A maker of security equipment wants to sell a self-driving patrol robot from its catalogue to campuses and car park operators. The machine drives fixed rounds on roads, footpaths and ramps, day and night and in rain. It shows a remote guard what is happening, and goes home to charge. It carries a lidar 86 mm across and 73 mm high, a 20x zoom camera and a thermal camera.

People will walk close to it, lean on it and push it. It must pass garden gates, turn round on a narrow path, and look over parked cars' bonnets. Site staff should be able to open it without a workshop. The catalogue price should be about EUR 30,000.

| Need | Target or limit |
|---|---|
| Yearly volume | 200 |
| Length; width when driving straight | 1200 mm; 700 mm |
| Height, cameras in any position | 1400 mm |
| Mass | 120 kg |
| Speed | 1.5 m/s |
| Stop from full speed | within 0.5 m |
| Turn round on the spot | in a 1.3 m wide path |
| Steepest short ramp | 25° |
| Ground clearance | 100 mm |
| Fording depth | 150 mm |
| Camera height, in any position | at least 950 mm |
| View | 90° to each side, 30° up, 15° down |
| Patrol on one charge | 10 h, 220 W mean at most |
| Supply and recharge | 48 V, 6 h, from a dock or a lead |
| Protection | IP65 |
| Skid with one wheel locked | 480 N at the ground |
| One wheel meets a 100 mm kerb at 0.3 m/s | 1200 N |
| Knock on one side of either end | 2000 N |
| Hand on the top of the camera housing | 150 N |

The designer's answer:

**Turning in 1.3 m**

The narrow path decides the layout, so I start there. With front steering at 45° and a 560 mm wheelbase, the turning centre lies 560 mm from the centre line. The outer flank alone then sweeps a radius of more than 860 mm, or 1.72 m across. Skid steering turns on the spot, but side drag acts 280 mm from the middle and drive only 230 mm. Each tyre would have to push with 1.2 times its side grip, so it would spin and scrub.

I steer all four wheels by ±90°. To turn on the spot each wheel needs atan(560/460) = 51°. The rear bumper's corners then sweep about 1140 mm. The price of this is width: with the wheels square across, the tyres reach 230 + 152.5 mm each side, or 765 mm.

The steering axis passes through the tyre's middle, so drive and braking don't twist the steering. That asks for a leg over the tyre and down behind it, bent from 9.53 mm S355 plate. Turning a standing tyre on the level takes less than 0.8 × 331 N × 0.04 m = 10.6 N m, with half the tyre's width as the arm. A 9 N m gear motor through 24 and 32 teeth gives 12 N m, and 24 at its peak.

**Driving a wheel that turns sideways**

A drive shaft can't follow 90° of steering, so each wheel has its own gearless hub motor: 20 N m rated, 45 peak. My mass sum is 135 kg. On 25° the robot needs 135 × 9.81 × sin 25° × 0.1525 = 85 N m. With the centre of mass about 360 mm up, the lower pair carries 0.5 + 360 × tan 25° / 560 = 0.8 of the weight, so each lower wheel needs 34 N m. That is above their rating, so it can't last: the full 45 they give for half a minute only. Four spring-applied brakes of 36 N m hold 144 N m without current.

At the kerb, 1200 N acts 245 mm below the kingpin's lower bearing. The 295 N m bends a 25 mm section with an 11 mm bore to about 200 MPa, under a third of the 650 at which quenched and tempered 42CrMo4 yields. The bore lets the 8 mm motor lead through. The taper bearings stand back to back, with shims chosen at assembly.

Two equal links per corner, 80 mm apart, keep the wheel upright. The kerb puts 1200 × 330 / 80 = 4.95 kN on the lower one. Its ear, 34 × 19 mm, bends over 36 mm to 87 MPa, of the 240 that 6061-T6 bears. Upper and lower links are the same piece, sawn from an extruded channel and milled: eight alike per robot, 1600 a year. The 40 N/mm spring is fitted 8.4 mm short. Its 336 N acts at a ratio of 0.51, so 170 N bears each corner's share of the body.

**A body without press tools**

A moulded hood almost a metre long needs a tool that 200 a year would hardly repay. At this price I fold it from five 1.9 mm sheets of 5052, seam welded and dressed. Skirts and end panels are folded too, and they screw on, so a scraped one is changed alone. The covers carry little. A 60 × 60 × 3 mm steel backbone with welded bulkheads takes the wheels, and two webs carry the deck.

The 14.5 kg battery hangs in a tub between the axles, because on the ramp every millimetre of height loads the lower wheels. The electronics box sits above it.

I considered sealing the whole body. That means metres of gasket, and the heat still has to get out. Instead I seal each unit: hubs with lip seals, battery and guard sensors to IP67, and the electronics in their own gasketed box. Its 75 W leave through finned aluminium under the floor. With about 0.14 m² of fins at 35 W/m²K in the fans' air, that is a 15 K rise.

Both bumpers stand on stays of 6.35 mm S355. A 2000 N knock on one front stay acts 37 mm below the edge of the beam behind it: 74 N m on 60 × 6.35 mm is 184 MPa. The rear stay's foot is backed lower down and sees 136 MPa. At the rear bar's end the knock acts 121 mm beyond the stay: 242 N m on 20 × 20 × 2 mm is over 300 MPa, too much for S235.

**Eyes above the bonnets**

The lidar stands on the front deck under a metal cap on three posts. The cameras need height, so a mast carries them on a pan and tilt stage. Its cover is thin sheet; a folded channel inside takes the load.

A worm gear would hold the head still, but its backlash shows at 20x zoom. I use toothed belts, 16 to 72 teeth, so a 0.5 N m stepper gives 2.25 N m. Panning needs about 3.9 kg × (0.12 m)² × 3.5 rad/s² = 0.2 N m plus seal friction. Without a brake the tilt must balance, so a 0.66 kg steel bar sits 93 mm behind the axis: 0.6 N m against the cameras. A 150 N hand overpowers the motor, and the head nods to its stop. The hand then acts about 143 mm in front of the pan axis; 21 N m bends the 25 mm pan shaft to 16 MPa.

The head shells are small, and many openings and facets make sheet awkward, so they are moulded in ASA. The leads run through the hollow pan shaft. With only ±90° they can twist, and no slip ring is needed.

**Building it and opening it again**

Motors, brakes, drives, bearings, battery, sensors and switches are bought. The frame is welded and coated first. Links and steering units follow, then the battery from below and the wired electronics box from the side. Panels, bumpers and wheels come next. Each wheel lead loops freely for about 500 mm between kingpin and box, which takes up steering and spring travel.

Hood, deck, lidar, mast and head are built as one top. It hangs 340 mm over the frame while seven plugs are screwed on, and eight deck screws hold it. Service goes the same way back, but it needs a hoist.

**Check against the brief**

The model that follows doesn't yet have the aluminium frame, props, faster motors, larger battery and stronger bumpers asked for below. All hold up its release; the pan motor need only be ordered to suit.

- **Size:** met. It is about 1044 mm long and 600 wide driving straight. It is 1160 high, and 1207 with the head tilted up.
- **Mass:** missed. Body 63.6 kg, four corners of 16.8 and 3.9 for neck and head make 135 kg, 15 over. The steel frame and the hub motors with their brakes are where to look. The frame must go over to aluminium, its sections and welds worked out afresh; would the buyer accept what then remains over 120 kg?
- **Speed:** just met on new tyres, where the motors' 94 rpm is 1.5 m/s, but missed as they wear: 3 mm off the radius leave 1.47. The motors must be wound faster.
- **Stopping:** 1.5²/(2 × 4) + 1.5 × 0.1 = 0.43 m; to be tested.
- **Turning:** met, 1.14 m.
- **Ramp:** 34 N m of 45; how long the motors stand it is to be tested.
- **Clearance:** met standing, with 110 mm under the leg covers. With 37 mm of bump the battery's screw heads would come down to 98 mm, 2 too low, so the dampers end the wheel's bump at 27 mm. That leaves 108 mm; whether 8 mm cover the tyres' squash and wear is to be tested.
- **Fording and IP65:** to be tested. At 150 mm the hubs are half under water and the tub stands 12 mm deep. The lidar, steering motors, outside lamps, safety edges, dock contacts and charging socket sit at least 100 mm above that water and are ordered to IP65. The pan motor has no stated rating yet, and the mast's cover is open at its foot, so it must be ordered to IP65 too.
- **Cameras:** height met, 1056 mm at the lowest tilt. View met, but at full upward tilt the head's heel clears the mast by only 2.7 mm. The tolerances of both must be added up, and the mast's top lowered if they exceed that.
- **Patrol:** I estimate a 204 W mean. 48 V × 48 Ah × 0.9 / 204 W = 10.2 h, which leaves almost nothing for an ageing battery; to be tested. As 10 h need a capacity of 47.2 Ah, a pack aged by 2% misses, so a larger one is needed.
- **Supply and recharge:** 48 V is met, the 6 h are to be tested. At 8 A, 48 Ah would take all 6 h, with no time for the current to taper. At the dock the robot also stays on: its 204 W less 61 for wheels and steering take 3 A. So the dock's charger gives 15 A of the 20 that its contacts bear, and 48 / 12 = 4 h; the lead's gives 10 A, all that the charging socket bears, with the main switch off, and 48 / 10 = 4.8 h. That leaves 2 h and 1.2 h for the taper. The taper, and the battery's charge port at 15 A, are to be tested.
- **Loads:** the skid loads the links and kingpin less than the kerb does. The sections worked out above hold for kerb, hand and a knock on a stay; the other pieces in those paths, the welds and the tilt stop are to be tested. A knock on a bar's end is missed: the bars must be stronger, or their stays further apart.
- **Leaning and pushing:** not shown. On the level 135 × 9.81 × 230 / 1160 = 263 N sideways at the head's top tips it; the buyer must say what push it has to stand.
- **Opening on site:** missed. Eight screws and seven plugs are site work, but the top must hang from a hoist, with hands under it. Props that lock to both frame and top must carry it at that height instead, or a push at the mast tips it; whether two people can lift it onto them is to be tested.
- **Price:** not costed; parts and labour must be priced before release. Folded covers, one link for eight places and one corner built four times serve it.

design.py (build123d, millimetres) builds the pieces and their assembly, and ends with product, the parts list, where each made piece names the folder of its shop programs. Its other words: bodies: what moves as one, the first standing still; joins: how the copies of a body hold; joints: a tree, each at 0 in the pose drawn; stops: copies that meet at the end of a range; loops: pins that close a linkage; couples: gears, screws, belts and cables; rolls: how it runs on the floor; springs: their two ends; cables: drawn only; order: each copy with the way it comes from, and how far; show: about six seconds of the product at work; along: threaded on before the wire is fixed; slings: cloth or cord fast to two bodies; bends: pressed aside as the other moves; yearly: how many are made in a year; spec: the ratings, loads, sizes and flows of such a product; drives: what moves each axis; tools: tool points with their payload. Part 1 of 5:

FILE: design.py
"""Outdoor security patrol robot: four steered hub-motor wheels on double wishbones, a faceted hood, lidar, mast and pan-tilt head.

+x is the robot's left, -y is forward, z is up. The hood, the lower body and the frame share the product's origin.
"""
from collections import defaultdict
from functools import cache
from math import acos, asin, atan, atan2, cos, degrees, hypot, pi, radians, sin, tan

from build123d import *


# ---------------------------------------------------------------- main sizes
WHEELBASE, TRACK = 560, 460
TYRE_D, TYRE_W = 305, 80
AXLE_Z = TYRE_D / 2
STEER_RANGE, PAN_RANGE, TILT_UP, TILT_DOWN = 90, 90, 30, 15
PAN_Y, TILT_Z = 32, 1064

THIN, SKIN, PLATE, THICK, LEG_T = 1.52, 1.9, 3.04, 4.76, 9.53  # sheet gauges
SEAM = 0.1  # each edge stands back this far from a welded seam
CLEAR = {3: 3.4, 4: 4.5, 5: 5.5, 6: 6.6, 8: 9}  # clearance holes
CLINCH = {3: (4.2, 6.3, 1.5), 4: (5.4, 7.9, 2), 5: (6.4, 8.7, 2), 6: (8.7, 11, 4)}  # self-clinching nuts: hole, body, height
PITCH = {3: 0.5, 4: 0.7, 5: 0.8, 6: 1, 8: 1.25}
RELIEF_W = 2
SUNK = 2.24  # ISO 10642 head over thread diameter
SIDES = (1, -1)
BELOW = (Align.CENTER, Align.CENTER, Align.MAX)
ABOVE = (Align.CENTER, Align.CENTER, Align.MIN)


# ---------------------------------------------------------------- planes, points and common features
def at_x(x):
    return Plane.YZ.offset(x)


def at_y(y):
    return Plane.ZX.offset(y)


def at_z(z):
    return Plane.XY.offset(z)


def through(a, b, c, inside=(0, 0, 500)):
    """The plane of three points, facing away from inside."""
    a, b, c = Vector(a), Vector(b), Vector(c)
    normal = (b - a).cross(c - a).normalized()
    return Plane(a, x_dir=(b - a).normalized(), z_dir=normal if normal.dot(a - Vector(inside)) > 0 else -normal)


def across(a, b, inside=(0, 0, 500)):
    """The plane of two points that runs along x."""
    return through(Vector(0, a[-2], a[-1]), Vector(1, a[-2], a[-1]), Vector(0, b[-2], b[-1]), inside)


def meet(*planes):
    """The point that three planes share."""
    (a, p), (b, q), (c, r) = [(plane.z_dir, plane.z_dir.dot(plane.origin)) for plane in planes]
    return (b.cross(c) * p + c.cross(a) * q + a.cross(b) * r) / a.dot(b.cross(c))


def other(point):
    """The same point on the robot's other side."""
    x, y, z = point
    return Vector(-x, y, z)


def band(a, b):
    """The facet between a left edge and its twin on the right."""
    return [a, b, other(b), other(a)]


def spot(point, way, x_dir=None):
    """A place for a hole or a fastener: z points out of the work."""
    return Plane(Vector(point), x_dir=x_dir, z_dir=Vector(way)).location


def on(plane, second, third):
    return spot(meet(plane, second, third), plane.z_dir)


def opposite(place):
    return spot(other(place.position), other(place.z_axis.direction))


def both(*places):
    return [*places, *map(opposite, places)]


def sunk(places, depth):
    return [place * Pos(0, 0, -depth) for place in places]


def turned_over(places):
    return [place * Rot(180, 0, 0) for place in places]


def polar(radius, count, start=0, z=0):
    return [Rot(0, 0, start + 360 * k / count) * Pos(radius, 0, z) for k in range(count)]


def grid(x, y, z=0):
    return [Pos(i * x, j * y, z) for i in SIDES for j in SIDES]


def drill(places, d, depth, point=False):
    """Holes from each place into the work; a blind one ends in the drill's point."""
    with Locations(*places):
        Cylinder(d / 2, depth, align=BELOW, mode=Mode.SUBTRACT)
    if point:
        with Locations(*sunk(places, depth)):
            Cone(0, d / 2, 0.3 * d, align=BELOW, mode=Mode.SUBTRACT)


def tap(places, d, depth):
    """Blind threads at their major diameter, drilled three pitches deeper."""
    drill(places, d, depth)
    drill(places, round(d - PITCH[d], 1), depth + 3 * PITCH[d], point=True)


def countersink(places, d, depth):
    drill(places, CLEAR[d], depth)
    with Locations(*places):
        Cone(0, SUNK * d / 2, SUNK * d / 2, align=BELOW, mode=Mode.SUBTRACT)


def outline(points, plane=Plane.XY, radius=0):
    with BuildSketch(plane) as sketch:
        with BuildLine():
            Polyline(*points, close=True)
        make_face()
        if radius:
            fillet(sketch.vertices(), radius)
    return sketch.sketch


def turn(profile, mode=Mode.ADD):
    """Revolves (radius, z) points about z."""
    revolve(outline(profile, Plane.XZ), Axis.Z, mode=mode)


def ring(bore, d, z0, z1, mode=Mode.ADD):
    turn([(bore / 2, z0), (d / 2, z0), (d / 2, z1), (bore / 2, z1)], mode)


def relief(d, pitch, shoulder, way):
    """The profile's points from a shoulder, through a DIN 76 groove, onto the thread that runs that way."""
    root, end = round(d / 2 - 0.8 * pitch, 2), shoulder + way * RELIEF_W
    return [(root, shoulder), (root, end), (d / 2, end)]


def block(x0, x1, y0, y1, z0, z1, radius=0, mode=Mode.ADD):
    extrude(outline([(x0, y0), (x1, y0), (x1, y1), (x0, y1)], at_z(z0), radius), z1 - z0, dir=(0, 0, 1), mode=mode)


def folded(facets, t, inside, radius=None, beside=()):
    """Sheet metal whose outer faces are the facets, given by their corners.

    An edge that two facets share is a bend, unless both are already tied in by earlier bends: then it is a seam.
    An edge shared with one of the facets beside is a welded seam too."""
    radius = radius or t
    every = [[Vector(p) for p in facet] for facet in (*facets, *beside)]
    planes, edges = [], defaultdict(list)
    for k, facet in enumerate(every):
        normal = sum((a.cross(b) for a, b in zip(facet, facet[1:] + facet[:1])), Vector()).normalized()
        if normal.dot(facet[0] - Vector(inside)) < 0:
            facet.reverse()
            normal = -normal
        planes.append(Plane(facet[0], x_dir=(facet[1] - facet[0]).normalized(), z_dir=normal))
        for i, (a, b) in enumerate(zip(facet, facet[1:] + facet[:1])):
            edges[frozenset(tuple(round(v, 2) + 0 for v in p) for p in (a, b))].append((k, i))

    back, bends, tied = defaultdict(float), [], {0}
    for (k, i), (m, j) in sorted(pair for pair in edges.values() if len(pair) == 2 and pair[0][0] < len(facets)):
        way = (every[k][(i + 1) % len(every[k])] - every[k][i]).normalized()
        angle = atan2(planes[k].z_dir.cross(planes[m].z_dir).dot(way), planes[k].z_dir.dot(planes[m].z_dir))  # convex is positive
        if m < len(facets) and m not in tied:
            tied.add(m)
            bends.append((k, i, m, j, way, angle))
            back[k, i] = back[m, j] = (radius + t * (angle > 0)) * tan(abs(angle) / 2)
        else:
            back[k, i] = back[m, j] = t * (angle > 0) * tan(angle / 2) + SEAM

    bent, ends, plates = {e for k, i, m, j, *_ in bends for e in ((k, i), (m, j))}, {}, []
    for k, facet in enumerate(every[:len(facets)]):
        corners, count, normal = [], len(facet), planes[k].z_dir
        for i, p in enumerate(facet):
            before = (i - 1) % count
            u, v = (p - facet[before]).normalized(), (facet[(i + 1) % count] - p).normalized()
            sides = [Plane(p + normal.cross(w) * back[k, e], z_dir=normal.cross(w)) for w, e in ((u, before), (v, i))]
            if u.cross(v).length < 0.05:  # a nearly straight corner steps from one edge to the next
                pair = [side.origin for side in sides]
            else:
                corner = meet(planes[k], *sides)
                relief = 1.2 * t / (u + v).length if {(k, before), (k, i)} <= bent else 0  # keeps two bends a thickness apart
                pair = [corner - u * relief, corner + v * relief]
            ends[k, before, 1], ends[k, i, 0] = pair
            corners += pair if (pair[0] - pair[1]).length > 1e-4 else pair[:1]
        plates.append(outline([tuple(planes[k].to_local_coords(p))[:2] for p in corners], planes[k]))

    with BuildPart() as sheet:
        for plate, plane in zip(plates, planes):
            extrude(plate, t, dir=-plane.z_dir)
        for k, i, m, j, way, angle in bends:
            start, normal = ends[k, i, 0], planes[k].z_dir
            low, high = max(0, (ends[m, j, 1] - start).dot(way)), min((ends[k, i, 1] - start).dot(way), (ends[m, j, 0] - start).dot(way))
            edge = Plane(start, x_dir=way, z_dir=way.cross(normal))
            axis = Axis(start - normal * (radius + t), way) if angle > 0 else Axis(start + normal * radius, -way)
            revolve(outline([(low, 0), (high, 0), (high, -t), (low, -t)], edge), axis, degrees(abs(angle)))
    return sheet.part


def flange(a, b, way, width, taper=0):
    """The facet that stands on the edge a b and reaches that way."""
    a, b = Vector(a), Vector(b)
    along = (b - a).normalized()
    out = (Vector(way) - along * along.dot(Vector(way))).normalized() * width
    return [a, b, b + out - along * taper, a + out + along * taper]


def mirrored(make):
    with BuildPart() as piece:
        add(mirror(make(), Plane.YZ, mode=Mode.PRIVATE))
    return piece.part


# ---------------------------------------------------------------- hood: five folded sheets, seam welded and dressed
BODY = (0, 0, 500)  # a point inside the body
BELT = across((-469, 391), (463, 528), (0, 0, 0))  # the hood's lower edge lies in this plane
CHIN_LOW = meet(BELT, at_y(-471), at_x(166))
NOSE_TIP = Vector(192, -500, 459)
NOSE_TOP = Vector(73, -327, 671)
FLANK_FRONT = meet(BELT, at_y(-343), at_x(262))
FLANK_WIDE = meet(BELT, at_y(-73), at_x(300))
FLANK_REAR = meet(BELT, at_y(450), at_x(258))
SHOULDER_PEAK = Vector(264, 41, 689)
FLANK = through(FLANK_FRONT, FLANK_WIDE, SHOULDER_PEAK)
REAR_FLANK = through(FLANK_WIDE, FLANK_REAR, SHOULDER_PEAK)
JOWL = through(CHIN_LOW, NOSE_TIP, FLANK_FRONT)
JOWL_TOP = meet(FLANK, JOWL, at_z(474))
SHOULDER_FRONT = meet(FLANK, through(NOSE_TIP, JOWL_TOP, NOSE_TOP), at_z(651))
RIDGE = meet(through(NOSE_TOP, SHOULDER_FRONT, SHOULDER_PEAK), at_x(104), at_y(66))
TAIL_TOP = Vector(220, 466, 633)
TAIL_SIDE = meet(REAR_FLANK, through(RIDGE, SHOULDER_PEAK, TAIL_TOP), at_y(414))
TAIL_CORNER = through(FLANK_REAR, TAIL_SIDE, TAIL_TOP)
TAIL_LOW = meet(TAIL_CORNER, BELT, at_y(TAIL_TOP.Y))
CHIN = across(tuple(CHIN_LOW), tuple(NOSE_TIP))
FRONT_DECK, REAR_DECK = across(tuple(NOSE_TOP), tuple(RIDGE)), across(tuple(RIDGE), tuple(TAIL_TOP))

SPINE_FACETS = [band(NOSE_TOP, RIDGE), band(RIDGE, TAIL_TOP), band(NOSE_TIP, NOSE_TOP), band(TAIL_TOP, TAIL_LOW), band(CHIN_LOW, NOSE_TIP)]
FLANK_FACETS = [[FLANK_FRONT, FLANK_WIDE, SHOULDER_PEAK, SHOULDER_FRONT, JOWL_TOP], [FLANK_WIDE, FLANK_REAR, TAIL_SIDE, SHOULDER_PEAK],
                [CHIN_LOW, FLANK_FRONT, JOWL_TOP, NOSE_TIP], [FLANK_REAR, TAIL_LOW, TAIL_TOP, TAIL_SIDE]]
SHOULDER_FACETS = [[NOSE_TOP, SHOULDER_FRONT, SHOULDER_PEAK, RIDGE], [NOSE_TIP, JOWL_TOP, SHOULDER_FRONT, NOSE_TOP],
                   [RIDGE, SHOULDER_PEAK, TAIL_SIDE, TAIL_TOP]]

MARKER_L, MARKER_H, TAIL_LAMP_L, TAIL_LAMP_H, LENS_T = 46, 10, 46, 16, 2
MARKER_WAY = (JOWL_TOP - NOSE_TIP).normalized()
MARKER_AT = spot((NOSE_TIP + JOWL_TOP) / 2, JOWL.z_dir, MARKER_WAY) * Pos(1, -8, 0)
TAIL_LAMP_AT = spot((TAIL_SIDE + TAIL_TOP) / 2, TAIL_CORNER.z_dir, (TAIL_TOP - TAIL_SIDE).normalized()) * Pos(3, -11, 0)
LAMP_HOLE, PLUG_D = 5.5, 3.2
NOSE_PLUGS = both(on(CHIN, at_x(180), at_z(451)), on(FLANK, at_y(-449), at_z(475)))

MAST_FOOT = spot(meet(REAR_DECK, at_x(0), at_y(128)), REAR_DECK.z_dir, (1, 0, 0))
MAST_BOLTS = grid(54, 40)
MAST_LEAD = MAST_FOOT * Pos(0, -8, 0)
LEAD_HOLE = 40
DECK_SCREWS = both(*(on(FRONT_DECK, at_x(x), at_y(y)) for x, y in ((58, -185), (70, -60))),
                   *(on(REAR_DECK, at_x(76), at_y(y)) for y in (230, 400)))
LIDAR_Y, LIDAR_SEAT_Z, CAGE_R = -262, 697, 51
LIDAR_FOOT = spot(meet(FRONT_DECK, at_x(0), at_y(LIDAR_Y)), FRONT_DECK.z_dir, (1, 0, 0))
PEDESTAL_SCREWS, LIDAR_WELL, GROMMET_D = polar(22, 3, 90), 60, 12
LIDAR_LEAD_WAY, LIDAR_LEAD_R = 75, 80  # the lidar's lead leaves beside the rear post and goes down behind the cage
LIDAR_LEAD = on(FRONT_DECK, at_x(LIDAR_LEAD_R * cos(radians(LIDAR_LEAD_WAY))), at_y(LIDAR_Y + LIDAR_LEAD_R * sin(radians(LIDAR_LEAD_WAY))))
STOP_HOLE = 22.3  # IEC 60947-5-1 push button
PANEL_THREAD, PANEL_DEPTH = 22, 38
DECK_STOP = on(REAR_DECK, at_x(0), at_y(236))


@cache
def make_hood_spine():
    """Chin, nose, deck and tail in one strip."""
    beside = [*FLANK_FACETS, *SHOULDER_FACETS]
    with BuildPart() as spine:
        add(folded(SPINE_FACETS, SKIN, BODY, beside=beside + [[other(p) for p in facet] for facet in beside]))
        drill(DECK_SCREWS, 8, SKIN)
        drill([MAST_FOOT * bolt for bolt in MAST_BOLTS], CLINCH[6][0], SKIN)
        drill([LIDAR_FOOT], LIDAR_WELL, SKIN)
        drill([LIDAR_LEAD], GROMMET_D + 6, SKIN)
        drill([DECK_STOP, MAST_LEAD], LEAD_HOLE, SKIN)
        drill(NOSE_PLUGS[::2], PLUG_D, SKIN)
    return spine.part


@cache
def make_hood_flank_left():
    with BuildPart() as flank:
        add(folded(FLANK_FACETS, SKIN, BODY, beside=SPINE_FACETS + SHOULDER_FACETS))
        drill([MARKER_AT, TAIL_LAMP_AT], LAMP_HOLE, SKIN)
        drill([NOSE_PLUGS[1]], PLUG_D, SKIN)
    return flank.part


@cache
def make_hood_flank_right():
    return mirrored(make_hood_flank_left)


@cache
def make_hood_shoulder_left():
    with BuildPart() as shoulder:
        add(folded(SHOULDER_FACETS, SKIN, BODY, beside=SPINE_FACETS + FLANK_FACETS))
    return shoulder.part


@cache
def make_hood_shoulder_right():
    return mirrored(make_hood_shoulder_left)


@cache
def make_deck_plate():
    front, rear = FRONT_DECK.offset(PLATE), REAR_DECK.offset(PLATE)
    ridge = meet(front, rear, at_x(RIDGE.X - 3))
    with BuildPart() as deck:
        add(folded([band(meet(front, at_x(NOSE_TOP.X - 2), at_y(NOSE_TOP.Y + 2)), ridge),
                    band(ridge, meet(rear, at_x(ridge.X), at_y(TAIL_TOP.Y - 6)))], PLATE, BODY, radius=SKIN * 2))
        drill(sunk(DECK_SCREWS, -PLATE), CLEAR[5] + 0.5, PLATE)
        drill(sunk([MAST_FOOT * bolt for bolt in MAST_BOLTS], -PLATE), 8, PLATE)
        drill(sunk([LIDAR_FOOT * screw for screw in PEDESTAL_SCREWS], -PLATE), CLEAR[5], PLATE)
        drill(sunk([MAST_LEAD], -PLATE), LEAD_HOLE, PLATE)
        drill(sunk([LIDAR_LEAD], -PLATE), GROMMET_D, PLATE)
        drill(sunk([on(FRONT_DECK, at_x(0), at_y(LIDAR_Y + CAGE_R))], -PLATE), 8, PLATE)  # room for the rear cage post's stud
        drill(sunk([DECK_STOP], -PLATE), STOP_HOLE, PLATE)
    return deck.part


# ---------------------------------------------------------------- lower body: two skirts, a front and a rear panel
SILL = BELT.offset(-9)  # a shadow gap under the hood
ARCH_Z, SKIRT_KNEE_Z, SKIRT_LOW_Z, VALANCE_Z, FRONT_Y = 371, 238, 166, 255, -484
SILL_NOSE = meet(SILL, at_y(FRONT_Y), at_x(169))
SILL_FRONT = meet(SILL, at_y(-343), at_x(259))
SILL_WIDE = meet(SILL, at_y(-73), at_x(297))
SILL_REAR = meet(SILL, at_y(463), at_x(247))
ARCH_FRONT, ARCH_REAR = Vector(285, -173, ARCH_Z), Vector(271, 208, ARCH_Z)
CORNER = through(SILL_NOSE, SILL_FRONT, SILL_NOSE - Vector(0, 0, 50))
FRONT_STRIP, REAR_STRIP = through(SILL_FRONT, SILL_WIDE, ARCH_FRONT), through(SILL_WIDE, SILL_REAR, ARCH_REAR)
SKIRT = through(ARCH_FRONT, ARCH_REAR, SILL_WIDE)
KNEE_FRONT, KNEE_REAR = (meet(SKIRT, at_y(y), at_z(SKIRT_KNEE_Z)) for y in (-115, 120))
BILGE = through(KNEE_FRONT, KNEE_REAR, (165, -102, SKIRT_LOW_Z))
FRONT_FACE = across((FRONT_Y, 380), (FRONT_Y, 330))
FRONT_SLOPE = across((FRONT_Y, 330), (-385, 244))
REAR_FACE = across(tuple(SILL_REAR), (434, ARCH_Z))
REAR_CORNER = meet(REAR_STRIP, REAR_FACE, at_z(ARCH_Z))
ARCH_END = meet(REAR_STRIP, at_y(389), at_z(ARCH_Z))
VALANCE_LOW = meet(REAR_FACE, at_x(135), at_z(VALANCE_Z))
VALANCE = through(ARCH_END, REAR_CORNER, VALANCE_LOW)
CORNER_LOW = meet(CORNER, FRONT_STRIP, at_z(ARCH_Z))
VALANCE_RELIEF = [meet(REAR_STRIP, at_y(ARCH_END.Y - a), at_z(ARCH_Z + b)) for a, b in ((0, 4), (3, 4), (3, 0))]

SKIRT_FACETS = [
    [SILL_WIDE, ARCH_FRONT, KNEE_FRONT, KNEE_REAR, ARCH_REAR],
    [SILL_FRONT, SILL_WIDE, ARCH_FRONT, CORNER_LOW],
    [SILL_WIDE, SILL_REAR, REAR_CORNER, ARCH_END, *VALANCE_RELIEF, ARCH_REAR],
    [SILL_NOSE, SILL_FRONT, CORNER_LOW, meet(CORNER, at_y(-360), at_z(ARCH_Z)), meet(CORNER, FRONT_SLOPE, at_y(-431)),
     meet(CORNER, FRONT_SLOPE, FRONT_FACE)],
    [KNEE_FRONT, KNEE_REAR, meet(BILGE, at_y(112), at_z(SKIRT_LOW_Z)), meet(BILGE, at_y(-102), at_z(SKIRT_LOW_Z))],
    [ARCH_END, REAR_CORNER, VALANCE_LOW, meet(VALANCE, at_y(392), at_z(VALANCE_Z))],
]
BAY_FRONT, BAY_REAR = -112, 92  # the battery bay's bulkheads
SKIRT_SCREWS = [on(SKIRT, at_y(BAY_FRONT + 17), at_z(335)), on(SKIRT, at_y(BAY_REAR - 17), at_z(335)), on(CORNER, at_y(-462), at_z(358)),
                on(REAR_STRIP, at_y(435), at_z(492)), on(REAR_STRIP, at_y(418), at_z(398))]


@cache
def make_skirt_left():
    with BuildPart() as skirt:
        add(folded(SKIRT_FACETS, SKIN, BODY))
        drill(SKIRT_SCREWS, CLEAR[5] + 1, SKIN)
    return skirt.part


@cache
def make_skirt_right():
    return mirrored(make_skirt_left)


LIGHT_BAR_L, LIGHT_BAR_H, LIGHT_BAR_Z, LIGHT_BAR_CELLS = 298, 18, 362, 14
STAY_X, STAY_Z, STAY_HOLES = 118, 341, (-18, 18)
FRONT_LEAD = on(FRONT_SLOPE, at_x(-STAY_X), at_z(310))  # for the safety edge
FRONT_SCREWS = both(*(on(FRONT_FACE, at_x(STAY_X + dx), at_z(STAY_Z)) for dx in STAY_HOLES))
# A drop sensor's seat is a mitred tube on the panel. The four look at the floor 700 ahead of the front axle and 640 behind the rear one,
# 100 or more outside the tyres, so an edge comes into view before a wheel reaches it from any side
SENSOR_SEAT_D, SENSOR_SEAT_WALL, SENSOR_SEAT_L, SENSOR_MITRE, SENSOR_SLOT = 30, 4.5, 21, 34, (29, 23)


def sensor_feet(panel, x, z, bearing):
    """Where the seats stand on a panel, left and right; each leans toward its x, which lies bearing degrees above the outward level."""
    level, at = Vector(1, 0, 0), meet(panel, at_x(x), at_z(z))
    uphill = panel.z_dir.cross(level) * (1 if panel.z_dir.Y < 0 else -1)
    lean = level * cos(radians(bearing)) + uphill * sin(radians(bearing))
    return [spot(at, panel.z_dir, lean), spot(other(at), panel.z_dir, other(lean))]


def sensor_seat_at(foot):
    return foot * Rot(0, SENSOR_MITRE, 0) * Pos(0, 0, SENSOR_SEAT_L)


def sensor_slots(feet):
    for foot in feet:
        with BuildSketch(foot) as slot:
            SlotOverall(*SENSOR_SLOT)
        extrude(slot.sketch, -SKIN, mode=Mode.SUBTRACT)


@cache
def make_sensor_seat():
    """Its square end lies on z = 0."""
    foot = sensor_seat_at(Location()).inverse()
    with BuildPart() as seat:
        ring(PANEL_THREAD, SENSOR_SEAT_D, -2 * SENSOR_SEAT_L, 0)  # M22 x 1
        split(bisect_by=Plane(foot), keep=Keep.TOP)
    return seat.part


FRONT_SENSOR_FEET = sensor_feet(FRONT_SLOPE, 80, 283, 36)


@cache
def make_front_panel():
    """Its two tabs lie behind the skirts."""
    tab, edge = CORNER.offset(-SKIN), CORNER.offset(-SKIN - 0.6)
    top, knee = meet(tab, FRONT_FACE, SILL), meet(tab, FRONT_FACE, FRONT_SLOPE)
    slope = [knee, meet(edge, FRONT_SLOPE, at_y(FRONT_Y + 6)), meet(edge, FRONT_SLOPE, at_y(-431)), meet(FRONT_SLOPE, at_x(120), at_y(-385))]
    ear = [top, knee, meet(tab, at_y(-450), at_z(knee.Z + 6)), meet(tab, at_y(-450), at_z(top.Z))]
    with BuildPart() as panel:
        add(folded([band(top, knee), slope + [other(p) for p in slope[::-1]], ear, [other(p) for p in ear]], SKIN, BODY))
        with BuildSketch(Plane.XZ.offset(-FRONT_Y)):
            with Locations((0, LIGHT_BAR_Z)):
                RectangleRounded(LIGHT_BAR_L + 1, LIGHT_BAR_H + 1, 4)
        extrude(amount=-SKIN, mode=Mode.SUBTRACT)
        drill(FRONT_SCREWS, CLEAR[8], SKIN)
        sensor_slots(FRONT_SENSOR_FEET)
        drill([FRONT_LEAD], GROMMET_D, SKIN)
        drill(sunk(both(SKIRT_SCREWS[2]), SKIN), CLINCH[5][0], SKIN)
    return panel.part


REAR_STAY_X, DOCK_SCREW_X, DOCK_LEAD_D = 94, 60, 24
REAR_AT, DOCK_AT = (spot(meet(REAR_FACE, at_x(0), at_z(z)), REAR_FACE.z_dir, (-1, 0, 0)) for z in (426, 292))  # y is up the panel
REAR_HOLES = [Pos(side * REAR_STAY_X + dx, 0, 0) for side in SIDES for dx in STAY_HOLES]
DOCK_SCREWS = [Pos(side * DOCK_SCREW_X, 0, 0) for side in SIDES]
REAR_BAR_DROP, REAR_LEAD_X = 43, 145
REAR_LEAD = REAR_AT * Pos(REAR_LEAD_X, -REAR_BAR_DROP, 0)  # for the safety edge
MAIN_SWITCH, CHARGE_SOCKET = both(on(REAR_FACE, at_x(150), at_z(490)))
RESET_BUTTON, RELEASE_BUTTON = both(on(REAR_FACE, at_x(95), at_z(490)))
REAR_SENSOR_FEET = sensor_feet(REAR_FACE, 106, 294, -33)


@cache
def make_rear_panel():
    tab, edge = REAR_STRIP.offset(-SKIN), VALANCE.offset(-SKIN - 0.6)
    top, low = meet(tab, REAR_FACE, SILL), meet(tab, REAR_FACE, at_z(ARCH_Z + 7))
    face = [top, low, meet(edge, REAR_FACE, at_z(ARCH_Z - 3)), meet(edge, REAR_FACE, at_z(VALANCE_Z))]
    ear = [top, low, meet(tab, at_y(low.Y - 36), at_z(low.Z)), meet(tab, at_y(top.Y - 40), SILL)]
    with BuildPart() as panel:
        add(folded([face + [other(p) for p in face[::-1]], ear, [other(p) for p in ear]], SKIN, BODY))
        drill([REAR_AT * hole for hole in REAR_HOLES], CLEAR[6], SKIN)
        drill([DOCK_AT * screw for screw in DOCK_SCREWS], CLEAR[5], SKIN)
        drill([DOCK_AT], DOCK_LEAD_D, SKIN)
        drill([REAR_LEAD], GROMMET_D, SKIN)
        drill([MAIN_SWITCH, CHARGE_SOCKET, RESET_BUTTON, RELEASE_BUTTON], STOP_HOLE, SKIN)
        sensor_slots(REAR_SENSOR_FEET)
        drill(sunk(both(*SKIRT_SCREWS[3:]), SKIN), CLINCH[5][0], SKIN)
    return panel.part


# ---------------------------------------------------------------- mast cover: two folded halves and a cap, seam welded
MAST = (0, 60, 850)
MAST_TOP = 963  # the head's heel clears it by 2.7 at full tilt, whatever the pan
MAST_FRONT_TOP, MAST_MID_TOP, MAST_REAR_TOP = (Vector(x, y, MAST_TOP) for x, y in ((41, -70), (63, 26), (54, 114)))
DECK_LINE = (FRONT_DECK.offset(PLATE + 1), REAR_DECK.offset(PLATE + 1))
MAST_MID_FOOT = meet(*DECK_LINE, at_x(98))
MAST_FRONT = across(tuple(MAST_FRONT_TOP), (-33, 714), MAST)
MAST_REAR = across(tuple(MAST_REAR_TOP), (214, 692), MAST)
MAST_CHEEK = through(MAST_MID_TOP, MAST_MID_FOOT, MAST_FRONT_TOP, MAST)
MAST_SIDE = through(MAST_MID_TOP, MAST_MID_FOOT, MAST_REAR_TOP, MAST)
MAST_FRONT_FOOT, MAST_REAR_FOOT = meet(MAST_FRONT, MAST_CHEEK, DECK_LINE[0]), meet(MAST_REAR, MAST_SIDE, DECK_LINE[1])
CHEEK_FACET = [MAST_FRONT_TOP, MAST_MID_TOP, MAST_MID_FOOT, MAST_FRONT_FOOT]
SIDE_FACET = [MAST_MID_TOP, MAST_REAR_TOP, MAST_REAR_FOOT, MAST_MID_FOOT]
MAST_FRONT_FACETS = [band(MAST_FRONT_TOP, MAST_FRONT_FOOT), CHEEK_FACET, [other(p) for p in CHEEK_FACET]]
MAST_REAR_FACETS = [band(MAST_REAR_TOP, MAST_REAR_FOOT), SIDE_FACET, [other(p) for p in SIDE_FACET]]
MAST_CAP_FACETS = [[MAST_FRONT_TOP, MAST_MID_TOP, MAST_REAR_TOP, *map(other, (MAST_REAR_TOP, MAST_MID_TOP, MAST_FRONT_TOP))]]
MAST_SCREWS = both(on(MAST_SIDE, at_y(120), at_z(738)))
MAST_STOP = on(MAST_REAR, at_x(0), at_z(744))
NECK_D, COLLAR_D, COLLAR_H, COLLAR_AT = 60, 104, 7, Pos(0, PAN_Y, MAST_TOP)
COLLAR_PROFILE = [(NECK_D / 2 + 1.5, 0), (COLLAR_D / 2, 0), (COLLAR_D / 2, 1), (39, COLLAR_H),
                  (NECK_D / 2 + 1.5, COLLAR_H)]


@cache
def make_mast_front():
    with BuildPart() as half:
        add(folded(MAST_FRONT_FACETS, THIN, MAST, beside=MAST_REAR_FACETS + MAST_CAP_FACETS))
    return half.part


@cache
def make_mast_rear():
    with BuildPart() as half:
        add(folded(MAST_REAR_FACETS, THIN, MAST, beside=MAST_FRONT_FACETS + MAST_CAP_FACETS))
        drill(MAST_SCREWS, CLEAR[4] + 1, THIN)
        drill([MAST_STOP], STOP_HOLE, THIN)
    return half.part


@cache
def make_mast_cap():
    with BuildPart() as cap:
        add(folded(MAST_CAP_FACETS, THIN, MAST, beside=MAST_FRONT_FACETS + MAST_REAR_FACETS))
        drill([COLLAR_AT], NECK_D + 6, THIN)
    return cap.part


@cache
def make_neck_collar():
    """Sheds rain from the neck; the V-ring runs on its top."""
    with BuildPart() as collar:
        turn(COLLAR_PROFILE)
    return collar.part


# ---------------------------------------------------------------- head: built about the tilt axis, x along it
HEAD_AT = Pos(0, PAN_Y, TILT_Z)
HEAD_WALL, BOWL_R, HEAD_FLOOR = 3, 84, -54
CORE = (0, 0, 0)
BROW, TEMPLE, LIP, CHEEK_LOW = Vector(64, -119, 96), Vector(117, -120, 70), Vector(77, -125, -39), Vector(135, -65, -30)
NAPE, TAIL, HEEL = Vector(92, 135, 48), Vector(96, 154, 22), Vector(98, 103, HEAD_FLOOR)
FACE = across(tuple(BROW), tuple(LIP), CORE)
HEAD_SIDE = through(TEMPLE, CHEEK_LOW, TAIL, CORE)
CHEEK_TOP = meet(FACE, HEAD_SIDE, at_z(8))
LEFT_FACETS = [HEAD_SIDE, through(BROW, TEMPLE, NAPE, CORE), through(CHEEK_LOW, TAIL, HEEL, CORE), through(CHEEK_TOP, LIP, CHEEK_LOW, CORE),
               through(LIP, CHEEK_LOW, (75, -114, HEAD_FLOOR), CORE)]
ROOF = across(tuple(BROW), (124, 58), CORE)
HEAD_FACETS = [FACE, ROOF, across(tuple(NAPE), tuple(TAIL), CORE), across(tuple(TAIL), tuple(HEEL), CORE),
               across(tuple(LIP), (-114, HEAD_FLOOR), CORE), across((0, HEAD_FLOOR), (1, HEAD_FLOOR), CORE),
               *LEFT_FACETS, *(Plane(other(facet.origin), z_dir=other(facet.z_dir)) for facet in LEFT_FACETS)]
EYE_X, EYE_Z, SPOT_Z = 45, 24, 59
EYE, SPOT = (48, 34, 8, 38), (22, 14, 4, 18)  # a bezel's mouth, throat and depth, and its window
EAR_D, GRILLE_D, EAR_SINK, PANE_T, PORT_D = 55, 46, 1.5, 2, 4
EYES = both(on(FACE, at_x(EYE_X), at_z(EYE_Z)))
SPOT_EYE = on(FACE, at_x(0), at_z(SPOT_Z))
EARS = both(on(HEAD_SIDE, at_y(-61), at_z(22)))
PORTS = both(on(HEAD_SIDE, at_y(40), at_z(3)))  # the microphones
HEAD_VENTS = both(*(on(HEAD_SIDE, at_y(y), at_z(z)) for y, z in ((-65, -18), (-104, 18))))  # membrane plugs, through which the sealed head breathes
SHELL_SCREWS = both(spot((62, -84, HEAD_FLOOR), (0, 0, -1)), spot((52, 60, HEAD_FLOOR), (0, 0, -1)))  # lower shell to cradle
PILLARS, PILLAR_L = both(spot((84, -82, HEAD_FLOOR), (0, 0, -1)), spot((78, 56, HEAD_FLOOR),
        (0, 0, -1))), 100  # lower shell to upper shell
BOSSES = sunk(PILLARS, HEAD_WALL + PILLAR_L)
CRADLE_Z = HEAD_FLOOR + 2 * HEAD_WALL  # the cradle's underside
YOKE_T, YOKE_W = 30, 52
YOKE_SWING = (-42, 60)
TAIL_LAND, HEAD_BOX = TAIL.Y - 1.5, (340, 400, 270)  # a narrow flat takes the moulds' gates


@cache
def head_body(wall=0):
    """The head's faceted form with the ball of its neck, or the room inside a wall."""
    with BuildPart() as body:
        Box(*HEAD_BOX)
        for facet in (*HEAD_FACETS, at_y(TAIL_LAND)):
            split(bisect_by=facet.offset(-wall), keep=Keep.BOTTOM)
        with BuildPart():
            Sphere(BOWL_R - wall, rotation=(0, -90, 0))
            split(bisect_by=at_z(HEAD_FLOOR + wall), keep=Keep.BOTTOM)
    return body.part


@cache
def head_half(upper):
    """All that lies nearer to the facets that face up, or down: the shells meet in a mitre along the widest creases."""
    with BuildPart() as half:
        for own in (facet for facet in HEAD_FACETS if (facet.z_dir.Z > 0) == upper):
            with BuildPart():
                Box(*HEAD_BOX)
                for rival in (facet for facet in HEAD_FACETS if (facet.z_dir.Z > 0) != upper):
                    normal = own.z_dir - rival.z_dir
                    split(bisect_by=Plane(normal * (own.z_dir.dot(own.origin) - rival.z_dir.dot(rival.origin)) / normal.dot(normal), z_dir=normal),
                          keep=Keep.TOP)
    return half.part


FACE_HOLES = [(eye, EYE[0] + 2.3, HEAD_WALL) for eye in EYES] + [(SPOT_EYE, SPOT[0] + 2.3, HEAD_WALL)]  # place, diameter, depth
SIDE_HOLES = [[(ear, EAR_D + 0.6, EAR_SINK), (ear, GRILLE_D - 6, HEAD_WALL), (port, PORT_D, HEAD_WALL), *((vent, PLUG_D, HEAD_WALL) for vent in vents)]
              for ear, port, vents in zip(EARS, PORTS, (HEAD_VENTS[:2], HEAD_VENTS[2:]))]


@cache
def head_moulding():
    """Roof, sides and face, with four cored bosses."""
    with BuildPart() as shell:
        add(head_body())
        with BuildPart(mode=Mode.SUBTRACT):
            add(head_body(HEAD_WALL))
            with Locations(*BOSSES):
                Cone(5.2, 4.6, 40, align=BELOW, mode=Mode.SUBTRACT)
        add(head_half(True), mode=Mode.INTERSECT)
        with BuildPart(mode=Mode.SUBTRACT):
            with Locations(*BOSSES):
                Cone(2.1, 2.5, 40, align=BELOW)  # for heat-set inserts
            add(head_body(HEAD_WALL), mode=Mode.INTERSECT)
    return shell.part


@cache
def make_head_upper_shell():
    with BuildPart() as shell:
        add(head_moulding())
        for place, d, depth in FACE_HOLES + SIDE_HOLES[0] + SIDE_HOLES[1]:
            drill([place], d, depth)
    return shell.part


@cache
def make_head_lower_shell():
    """Chin, cheeks and floor, with the ball of the neck slotted for the yoke."""
    half = YOKE_T / 2 + 1.5
    with BuildPart() as shell:
        add(head_body())
        add(head_body(HEAD_WALL), mode=Mode.SUBTRACT)
        add(head_half(False), mode=Mode.INTERSECT)
        with Locations(*sunk(SHELL_SCREWS, HEAD_WALL)):
            Cone(4.6, 4.9, HEAD_WALL, align=BELOW)
        with Locations(*SHELL_SCREWS, *PILLARS):
            Cone(2.35, 2.5, 2 * HEAD_WALL, align=BELOW, mode=Mode.SUBTRACT)
        extrude(outline([(-half, -51.5), (half, -51.5), (half, 67), (-half, 67)], at_z(CRADLE_Z), 3), BOWL_R, dir=(0, 0, -1), taper=-2,
                mode=Mode.SUBTRACT)
    return shell.part


# The boot closes the yoke's slot from inside. Its sections are (width, length, corner radius, z)
BOOT_D, BOOT_WALL, BOOT_Z = 144, 1, HEAD_FLOOR + HEAD_WALL
BOOT_TROUGH = [(70, 120, 30, BOOT_Z), (50, 78, 20, -68)]
BOOT_SLEEVE = [(36, 60, 4, -68), *((YOKE_T - 0.4, YOKE_W - 0.4, 0.6, z) for z in (-44, -38))]


def boot_form(sections, wider=0, higher=0):
    with BuildPart() as form:
        for width, length, radius, z in sections:
            with BuildSketch(at_z(z + higher)):
                RectangleRounded(width + 2 * wider, length + 2 * wider, radius + wider)
        loft(ruled=True)
    return form.part


@cache
def make_tilt_boot():
    """A flange that is bonded to the shell's floor, a trough that unrolls as the head tilts, and a cuff that is stretched and bonded on the yoke."""
    with BuildPart() as boot:
        with Locations((0, 0, BOOT_Z)):
            Cylinder(BOOT_D / 2, BOOT_WALL, align=ABOVE)
        add(boot_form(BOOT_TROUGH))
        add(boot_form(BOOT_TROUGH, -0.6 * BOOT_WALL, BOOT_WALL), mode=Mode.SUBTRACT)
        add(boot_form(BOOT_SLEEVE, BOOT_WALL))
        add(boot_form(BOOT_SLEEVE), mode=Mode.SUBTRACT)
    return boot.part


def bezel_profile(mouth, throat, depth, pane):
    """A funnel that is bonded in from behind, with a seat for its window."""
    r, back = mouth / 2, -depth - PANE_T
    return [(r, 0), (r + 1, 0), (r + 1, -HEAD_WALL), (r + 3, -HEAD_WALL), (r + 3, back), (pane / 2 + 0.3, back), (pane / 2 + 0.3, -depth),
            (throat / 2, -depth), (throat / 2, 0.4 - depth)]


@cache
def make_eye_bezel():
    with BuildPart() as bezel:
        turn(bezel_profile(*EYE))
    return bezel.part


@cache
def make_lamp_bezel():
    with BuildPart() as bezel:
        turn(bezel_profile(*SPOT))
    return bezel.part


@cache
def make_speaker_ring():
    with BuildPart() as bezel:
        ring(GRILLE_D + 0.4, EAR_D, 0, THIN)
    return bezel.part


@cache
def make_speaker_grille():
    with BuildPart() as grille:
        Cylinder(GRILLE_D / 2, THIN, align=ABOVE)
        drill([Pos(0, 0, THIN)] + [hole for k in range(1, 5) for hole in polar(4.4 * k, 6 * k, z=THIN)], 2.4, THIN)
    return grille.part


# ---------------------------------------------------------------- frame: a welded backbone with six bulkheads
BACKBONE, BACKBONE_WALL, BACKBONE_R, BACKBONE_Z, BACKBONE_FRONT = 60, 3, 6, 390, -400
BACKBONE_HOLE, HOLE_Z = (BACKBONE + 1, BACKBONE + 1, 4), BACKBONE_Z - 0.45  # passes any EN 10219 tube; a bulkhead hangs on the top face
PIVOT_X, PIVOT_Z, PIVOT_L, PIVOT_D = 54, (350, 430), 80, 20  # the links' inner pivots
LINK_L, LINK_SWING, DAMPER_ARM = 120, (-7, 13), 62  # droop and bump: 15 and 27 at the wheel, which keeps the belly 100 over the floor
DAMPER_TOP = (88, 577)
TOWER_W, TOWER_TOP = 52, 632  # over the two bulkheads of an axle
WEB_X, WEB_Z = 36, 604
KEEL_X, KEEL_Z, KEEL_TOP, KEEL_L, KEEL_T, TOWER_FOOT = 58, 152, 320, 228, 1.21, 246
REAR_PLATE_T = 6.35
BACKBONE_END = REAR_FACE.offset(-SKIN - REAR_PLATE_T)
CARRIER_TOP = (FRONT_DECK.offset(-SKIN), REAR_DECK.offset(-SKIN))
IMU_SCREWS = [Pos(0, y, 0) for y in (-18, 18)]
IMU_AT = Pos(0, -150, BACKBONE_Z + BACKBONE / 2)
ISOLATOR_AT, STANDBY_AT = Pos(0, 368, BACKBONE_Z + BACKBONE / 2), Pos(0, 371, BACKBONE_Z - BACKBONE / 2) * Rot(0, 180, 0)
POD_SCREWS = [Pos(0, y, 0) for y in (-42, 42)]


@cache
def make_backbone():
    with BuildPart() as tube:
        with BuildSketch(Plane.XZ.offset(-BACKBONE_FRONT)):
            with Locations((0, BACKBONE_Z)):
                RectangleRounded(BACKBONE, BACKBONE, BACKBONE_R)
                RectangleRounded(BACKBONE - 2 * BACKBONE_WALL, BACKBONE - 2 * BACKBONE_WALL, BACKBONE_R - BACKBONE_WALL, mode=Mode.SUBTRACT)
        extrude(amount=-900)
        split(bisect_by=BACKBONE_END, keep=Keep.BOTTOM)
        drill([IMU_AT * screw for screw in IMU_SCREWS], 3, BACKBONE_WALL)  # M3
        drill([at * screw for at in (STANDBY_AT, ISOLATOR_AT) for screw in POD_SCREWS], 4, BACKBONE_WALL)  # M4
    return tube.part


@cache
def make_axle_bulkhead():
    """Drawn flat, y up: it is threaded on the backbone and takes the pivot bars, the dampers and the deck webs."""
    x, z = DAMPER_TOP
    half = [(KEEL_X - 5, TOWER_FOOT), (KEEL_X, TOWER_FOOT + 5), (KEEL_X, 322), (70, 336), (70, 445), (58, 480), (x + 14, z - 12), (x + 14, z + 12),
            (56, TOWER_TOP)]
    with BuildPart() as plate:
        with BuildSketch():
            add(outline(half + [(-a, b) for a, b in half[::-1]], radius=3))
            with Locations((0, HOLE_Z)):
                RectangleRounded(*BACKBONE_HOLE, mode=Mode.SUBTRACT)
            with Locations(*[(side * PIVOT_X, level) for side in SIDES for level in PIVOT_Z]):
                Circle(PIVOT_D / 2 + 0.1, mode=Mode.SUBTRACT)
            with Locations((x, z), (-x, z)):
                Circle(4.2, mode=Mode.SUBTRACT)
            with Locations(*[(side * WEB_X, TOWER_TOP) for side in SIDES]):
                Rectangle(PLATE + 0.3, 2 * (TOWER_TOP - WEB_Z), mode=Mode.SUBTRACT)
            with Locations((0, 296)):
                RectangleRounded(76, 60, 14, mode=Mode.SUBTRACT)
            add(outline([(-26, 462), (26, 462), (62, 582), (-62, 582)], radius=14), mode=Mode.SUBTRACT)
        extrude(amount=PLATE)
    return plate.part


PIN_D, PIN_L, PIN_SINK, PIVOT_THREAD = 15, 17, 1.5, 17  # a link's pin is a sleeve, let into its seat and clamped by an M8 screw


def pivot_seats(places, depth=PIVOT_THREAD):
    drill(places, PIN_D, PIN_SINK)
    tap(places, 8, depth)


@cache
def make_pivot_bar():
    with BuildPart() as bar:
        Cylinder(PIVOT_D / 2, PIVOT_L)
        chamfer(bar.edges().filter_by(GeomType.CIRCLE), 0.5)
        pivot_seats([Pos(0, 0, PIVOT_L / 2), Pos(0, 0, -PIVOT_L / 2) * Rot(180, 0, 0)])
    return bar.part


PIVOT_WEB, PIVOT_WEB_HOLE = (TOWER_W - 2 * PLATE - 0.3, PIVOT_Z[1] - PIVOT_Z[0] + PIVOT_D), 24  # powder gets in by the hole


@cache
def make_pivot_web():
    """Drawn flat, y up: it lies on a corner's two pivot bars and ties the bulkheads together against the wheel's thrust."""
    with BuildPart() as web:
        with BuildSketch():
            Rectangle(*PIVOT_WEB)
            Circle(PIVOT_WEB_HOLE / 2, mode=Mode.SUBTRACT)
        extrude(amount=PLATE)
    return web.part


@cache
def make_deck_web():
    """Drawn flat, x along the robot and y up."""
    front, rear = (plane.offset(-PLATE) for plane in CARRIER_TOP)
    ridge = meet(front, rear, at_x(0)).Y
    gable = [meet(plane, at_x(0), at_y(y)) for plane, y in ((rear, 420), (rear, ridge + 3), (front, ridge - 3), (front, -312))]
    with BuildPart() as web:
        with BuildSketch():
            add(outline([(-312, WEB_Z), (420, WEB_Z), *[(p.Y, p.Z) for p in gable]]))
            for y, d in ((-180, 44), (-105, 54), (-20, 66), (66, 74), (150, 58)):
                with Locations((y, WEB_Z + 18 + d / 2)):
                    Circle(d / 2, mode=Mode.SUBTRACT)
        extrude(amount=PLATE)
    return web.part


@cache
def make_deck_carrier():
    front, rear = CARRIER_TOP
    ridge = meet(front, rear, at_x(88))
    with BuildPart() as carrier:
        add(folded([band(meet(front, at_x(62), at_y(-314)), ridge), band(ridge, meet(rear, at_x(ridge.X), at_y(424)))], PLATE, BODY))
        drill(sunk(DECK_SCREWS, SKIN), CLINCH[5][0], PLATE)
        drill(sunk([MAST_FOOT * bolt for bolt in MAST_BOLTS], SKIN), 16, PLATE)  # room for the mast's nuts
        drill(sunk([LIDAR_FOOT, *(on(FRONT_DECK, at_x(0), at_y(y)) for y in (-180, -95, -10)), on(REAR_DECK, at_x(0), at_y(350))], SKIN), LIDAR_WELL,
              PLATE)
        with BuildSketch(rear.shift_origin((DECK_STOP.position + MAST_LEAD.position) / 2 - rear.z_dir * SKIN)):  # the top's plugs pass it
            SlotCenterToCenter((DECK_STOP.position - MAST_LEAD.position).length, LEAD_HOLE, rotation=90)
        extrude(amount=-PLATE, mode=Mode.SUBTRACT)
    return carrier.part


TUB_X, TUB_Z, TUB_TOP, SHELF_Z, MOUNT_X = 150, 138, 196, 440, 185
TUB_SCREWS = both(*(spot((TUB_X, y, 155), (1, 0, 0)) for y in (BAY_FRONT + 14, BAY_REAR - 14)))  # below the skirts
MOUNTS = [Pos(side * MOUNT_X, y, SHELF_Z) for side in SIDES for y in (BAY_FRONT + 16, BAY_REAR - 16)]


def bay_bulkhead(y, inward, skirt_screw):
    """A wall of the battery bay, flanged for the tub, the skirts and the electronics box."""
    web, tab, way = at_y(y), SKIRT.offset(-SKIN), (0, inward, 0)
    side = TUB_X - SKIN
    half = [Vector(side, y, TUB_Z + 5), Vector(side, y, TUB_TOP), Vector(side - 8, y, TUB_TOP + 8), Vector(side - 8, y, 270),
            meet(web, tab, at_z(318)), meet(web, tab, at_z(352)), Vector(MOUNT_X + 16, y, SHELF_Z)]
    tabs = [flange(half[0], half[1], way, 24),
            flange(half[4], half[5], tab.z_dir.cross(half[5] - half[4]) * (inward * tab.z_dir.cross(half[5] - half[4]).Y), 28)]
    tabs += [[other(p) for p in facet] for facet in tabs]
    with BuildPart() as wall:
        add(folded([half + [other(p) for p in half[::-1]], flange(half[-1], other(half[-1]), way, 30), *tabs], SKIN, (0, -10, 300)))
        with BuildSketch(Plane.XZ.offset(-y)):
            with Locations((0, HOLE_Z)):
                RectangleRounded(*BACKBONE_HOLE)
            with Locations(*[(x, 380) for x in (-150, -80, 80, 150)]):
                Circle(26)
        extrude(amount=-inward * SKIN, mode=Mode.SUBTRACT)
        drill(sunk(TUB_SCREWS, SKIN), CLINCH[6][0], SKIN)
        drill(sunk(both(skirt_screw), SKIN), CLINCH[5][0], SKIN)
        drill(MOUNTS, CLEAR[6], SKIN)
    return wall.part


@cache
def make_bay_bulkhead_front():
    return bay_bulkhead(BAY_FRONT, 1, SKIRT_SCREWS[0])


@cache
def make_bay_bulkhead_rear():
    return bay_bulkhead(BAY_REAR, -1, SKIRT_SCREWS[1])


KEEL_LEAN, SCANNER_Z = 3, 188  # a keel's end leans out, which dips its scanner's plane
KEEL_TOE, KEEL_END_TOP = Vector(KEEL_X, KEEL_L - (KEEL_TOP - KEEL_Z) * tan(radians(KEEL_LEAN)), KEEL_Z), Vector(KEEL_X, KEEL_L, KEEL_TOP)
KEEL_END = across(tuple(KEEL_TOE), tuple(KEEL_END_TOP), (0, 0, KEEL_TOP))
SCANNER_AT = spot(meet(KEEL_END, at_x(0), at_z(SCANNER_Z)), KEEL_END.z_dir, (1, 0, 0))  # it hangs head down: y is down
SCANNER_SCREWS, SCANNER_LEAD_D = grid(30, 24), 24
KEELS = {-1: Pos(0, BAY_FRONT, 0) * Rot(0, 0, 180), 1: Pos(0, BAY_REAR, 0)}


@cache
def make_keel_floor():
    """Floor and end of the narrow belly between the wheels, from a wall of the battery bay outward along y."""
    with BuildPart() as floor:
        add(folded([band(Vector(KEEL_X, 0, KEEL_Z), KEEL_TOE), band(KEEL_TOE, KEEL_END_TOP)], KEEL_T, (0, 100, 300)))
        drill([Pos(0, y, KEEL_Z + KEEL_T) for y in (20, KEEL_TOE.Y / 2, KEEL_TOE.Y - 20)], 14, KEEL_T)  # drains
        drill([SCANNER_AT * screw for screw in SCANNER_SCREWS], CLEAR[5], KEEL_T)
        drill([SCANNER_AT], SCANNER_LEAD_D, KEEL_T)
    return floor.part


@cache
def make_keel_side():
    """Drawn flat, x along the keel and y up."""
    with BuildPart() as side:
        with BuildSketch():
            Polygon((0, KEEL_Z), (KEEL_TOE.Y, KEEL_Z), (KEEL_L, KEEL_TOP), (0, KEEL_TOP), align=None)
            fillet(vertices().sort_by(Axis.X)[-2:], 2 * KEEL_T)
        extrude(amount=KEEL_T)
    return side.part


NOSE_BEAM_W, NOSE_BEAM_H, NOSE_BEAM_X = 20, 16, 148  # flat bar
NOSE_BEAM_Y = FRONT_Y + SKIN + NOSE_BEAM_W  # its rear face
LIGHT_BAR_SCREWS = both(spot((75, NOSE_BEAM_Y - NOSE_BEAM_W / 2, STAY_Z - NOSE_BEAM_H / 2), (0, 0, -1)))

@cache
def make_nose_cheek():
    low, high = STAY_Z - 19, STAY_Z + NOSE_BEAM_H / 2
    with BuildPart() as cheek:
        extrude(outline([(NOSE_BEAM_Y, low), (-420, low), (-345, BACKBONE_Z - 22), (-345, BACKBONE_Z + 22), (BACKBONE_FRONT, BACKBONE_Z + 22),
                         (-440, high), (NOSE_BEAM_Y, high)], radius=1), THICK, dir=(0, 0, 1))
    return cheek.part


@cache
def make_nose_beam():
    with BuildPart() as beam:
        block(-NOSE_BEAM_X, NOSE_BEAM_X, NOSE_BEAM_Y - NOSE_BEAM_W, NOSE_BEAM_Y, STAY_Z - NOSE_BEAM_H / 2, STAY_Z + NOSE_BEAM_H / 2)
        drill(sunk(FRONT_SCREWS, SKIN), 8, NOSE_BEAM_W)  # M8
        drill(LIGHT_BAR_SCREWS, CLEAR[4], NOSE_BEAM_H)
    return beam.part


@cache
def make_rear_plate():
    half = [(44, -74), (REAR_STAY_X + 31, -30), (REAR_STAY_X + 31, 12)]
    with BuildPart() as plate:
        extrude(outline(half + [(-a, b) for a, b in half[::-1]], radius=4), REAR_PLATE_T, dir=(0, 0, -1))
        drill(REAR_HOLES, 6, REAR_PLATE_T)  # M6
    return plate.part


BATTERY = (272, 190, 196)  # 13S 48 Ah pack
BATTERY_AT = Pos(0, (BAY_FRONT + BAY_REAR) / 2, TUB_Z + SKIN)
BATTERY_SCREWS = turned_over(grid(110, 70))
FLANK_SENSOR, FLANK_SENSOR_FOOT, FLANK_SENSOR_EARS = (44, 20, 11), 3, [Pos(side * 29, 0, 0) for side in SIDES]
FLANK_SENSORS = [spot((side * TUB_X, BATTERY_AT.position.Y, TUB_Z + 15), (side, 0, 0), (0, side, 0)) for side in SIDES]  # under the skirts; y is up
FLANK_SENSOR_SCREWS = [sensor * ear for sensor in FLANK_SENSORS for ear in FLANK_SENSOR_EARS]


@cache
def make_battery_tub():
    a, b = Vector(TUB_X, BAY_FRONT, TUB_Z), Vector(TUB_X, BAY_REAR, TUB_Z)
    with BuildPart() as tub:
        add(folded([band(a, b), *(flange(p, q, (0, 0, 1), TUB_TOP - TUB_Z) for p, q in ((a, b), (other(a), other(b))))], SKIN, (0, 0, 300)))
        drill(TUB_SCREWS, CLEAR[6] + 1, SKIN)
        drill(FLANK_SENSOR_SCREWS, CLINCH[4][0], SKIN)
        drill(sunk([BATTERY_AT * screw for screw in BATTERY_SCREWS], -SKIN), CLEAR[6], SKIN)
    return tub.part


# ---------------------------------------------------------------- bumpers
BAR, BAR_WALL, BAR_R, EDGE_T, EDGE_H = 20, 2, 3, 8, 18
BUMPER_Y, BUMPER_Z, BUMPER_FLAT, BUMPER_BEND_R, BUMPER_SWEEP, BUMPER_WING = -512, 296, 164, 80, 75, 42
REAR_BAR_L, REAR_REACH, STAY_W, STAY_T, EDGE_LEAD_D, EDGE_SPIGOT_L = 490, 70, 60, 6.35, 6, BAR + 1
FRONT_EDGE_LEAD = spot((-STAY_X, BUMPER_Y - BAR / 2, BUMPER_Z), (0, -1, 0))
REAR_EDGE_LEAD = Pos(REAR_LEAD_X, 0, BAR / 2)
REAR_BAR_AT = REAR_AT * Pos(0, -REAR_BAR_DROP, REAR_REACH - BAR / 2)


def bumper_line():
    """The front bumper's centre line, from its right end to its left."""
    turn_, start = radians(BUMPER_SWEEP), Vector(BUMPER_FLAT, BUMPER_Y, BUMPER_Z)
    middle, knee = (start + Vector(sin(a), 1 - cos(a)) * BUMPER_BEND_R for a in (turn_ / 2, turn_))
    end = knee + Vector(cos(turn_), sin(turn_)) * BUMPER_WING
    return Wire([Edge.make_line(other(end), other(knee)), Edge.make_three_point_arc(other(knee), other(middle), other(start)),
                 Edge.make_line(other(start), start),
                 Edge.make_three_point_arc(start, middle, knee), Edge.make_line(knee, end)])


def bar_section(plane):
    with BuildSketch(plane) as section:
        RectangleRounded(BAR, BAR, BAR_R)
        RectangleRounded(BAR - 2 * BAR_WALL, BAR - 2 * BAR_WALL, BAR_R - BAR_WALL, mode=Mode.SUBTRACT)
    return section.sketch


def edge_section(plane):
    """A rubber safety edge on the bar's +y face."""
    with BuildSketch(plane) as section:
        with Locations((0, BAR / 2 + EDGE_T / 2)):
            Rectangle(EDGE_H, EDGE_T)
        fillet(section.vertices().group_by(Axis.Y)[-1], 5)
    return section.sketch


def edge_spigot(place):
    """The rubber sleeve that takes an edge's lead through its bar."""
    with Locations(place):
        Cylinder(EDGE_LEAD_D / 2 - 0.1, EDGE_SPIGOT_L, align=BELOW)


def bumper_start():
    return Plane(bumper_line() @ 0, x_dir=(0, 0, 1), z_dir=bumper_line() % 0)


@cache
def make_front_bumper():
    with BuildPart() as bar:
        sweep(bar_section(bumper_start()), bumper_line())
        drill([FRONT_EDGE_LEAD], EDGE_LEAD_D, BAR)
    return bar.part


@cache
def make_front_safety_edge():
    with BuildPart() as edge:
        sweep(edge_section(bumper_start()), bumper_line())
        edge_spigot(FRONT_EDGE_LEAD)
    return edge.part


@cache
def make_rear_bumper():
    with BuildPart() as bar:
        extrude(bar_section(Plane.YZ), REAR_BAR_L / 2, both=True)
        drill([REAR_EDGE_LEAD], EDGE_LEAD_D, BAR)
    return bar.part


@cache
def make_rear_safety_edge():
    with BuildPart() as edge:
        extrude(edge_section(Plane.YZ), REAR_BAR_L / 2, both=True)
        edge_spigot(REAR_EDGE_LEAD)
    return edge.part


@cache
def make_bar_plug():
    rib = BAR / 2 - BAR_WALL + 0.03
    with BuildPart() as plug:
        block(-BAR / 2, BAR / 2, -BAR / 2, BAR / 2, 0, 3, BAR_R)
        block(-7, 7, -7, 7, -9, 0, 2)
        for z in (-9, -6, -3):  # ribs 1 over the tube's bore, drawn as it bends them
            block(-rib, rib, -rib, rib, z, z + 1, 2)
    return plug.part


def stay(drop, reach, screw):
    """An angle whose foot lies on z = 0 with its two holes on the x axis, and whose arm stands out along z to the bar, a drop below.

    One stay takes 3.8 kN on the bar before it yields, so the robot is pushed, towed and slung by its bumpers."""
    top, heel, tip = (Vector(STAY_W / 2, y, z) for y, z in ((11, 0), (BAR / 2 - drop, 0), (BAR / 2 - drop, reach)))
    with BuildPart() as angle:
        add(folded([band(top, heel), band(heel, tip)], STAY_T, (0, 0, 20), radius=11))
        drill([Pos(x, 0, STAY_T) for x in STAY_HOLES], CLEAR[screw], STAY_T)
    return angle.part


@cache
def make_front_stay():
    return stay(STAY_Z - BUMPER_Z, FRONT_Y - BUMPER_Y + BAR / 2 - BAR_R, 8)


@cache
def make_rear_stay():
    return stay(REAR_BAR_DROP, REAR_REACH - BAR_R, 6)


# ---------------------------------------------------------------- a corner: x outward from the steering axis, z from the floor
LINK_GAP, LINK_RAIL, LINK_TOP, LINK_DROP, LINK_FLOOR, LINK_WEB, LINK_EAR = 82.6, 19, 14, 20, 8, (24, 84), 15
LINK_RIB_X, LINK_RIB_TOP = 74, 8  # a cross rib ties the roots of the outer ears
LINK_W = LINK_GAP + 2 * LINK_RAIL
BUSH_D, BUSH_L, DAMPER_BOLT_HOLE, DAMPER_BOLT_SEAT = 17, 12, 8.2, (20, 7)  # the bolt's head and nut are let in
OUTER_PIVOT = PIVOT_X + LINK_L - TRACK / 2


def link_section(gap=LINK_GAP):
    """The channel's (y, z) corners."""
    half = [(LINK_W / 2, -LINK_DROP), (LINK_W / 2, LINK_TOP), (gap / 2, LINK_TOP), (gap / 2, LINK_RIB_TOP)]
    return half + [(-y, z) for y, z in half[::-1]]


def link_forks():
    half = LINK_GAP / 2
    return [outline([(a, -half), (b, -half), (b, half), (a, half)], at_z(-LINK_DROP), 8) for a, b in ((-32, LINK_WEB[0]), (LINK_WEB[1], LINK_L + 32))]


def link_well():
    """The room for the damper's eye."""
    half = LINK_GAP / 2
    return outline([(0, -half), (LINK_RIB_X, -half), (LINK_RIB_X, half), (0, half)], at_z(LINK_FLOOR - LINK_DROP), 4)
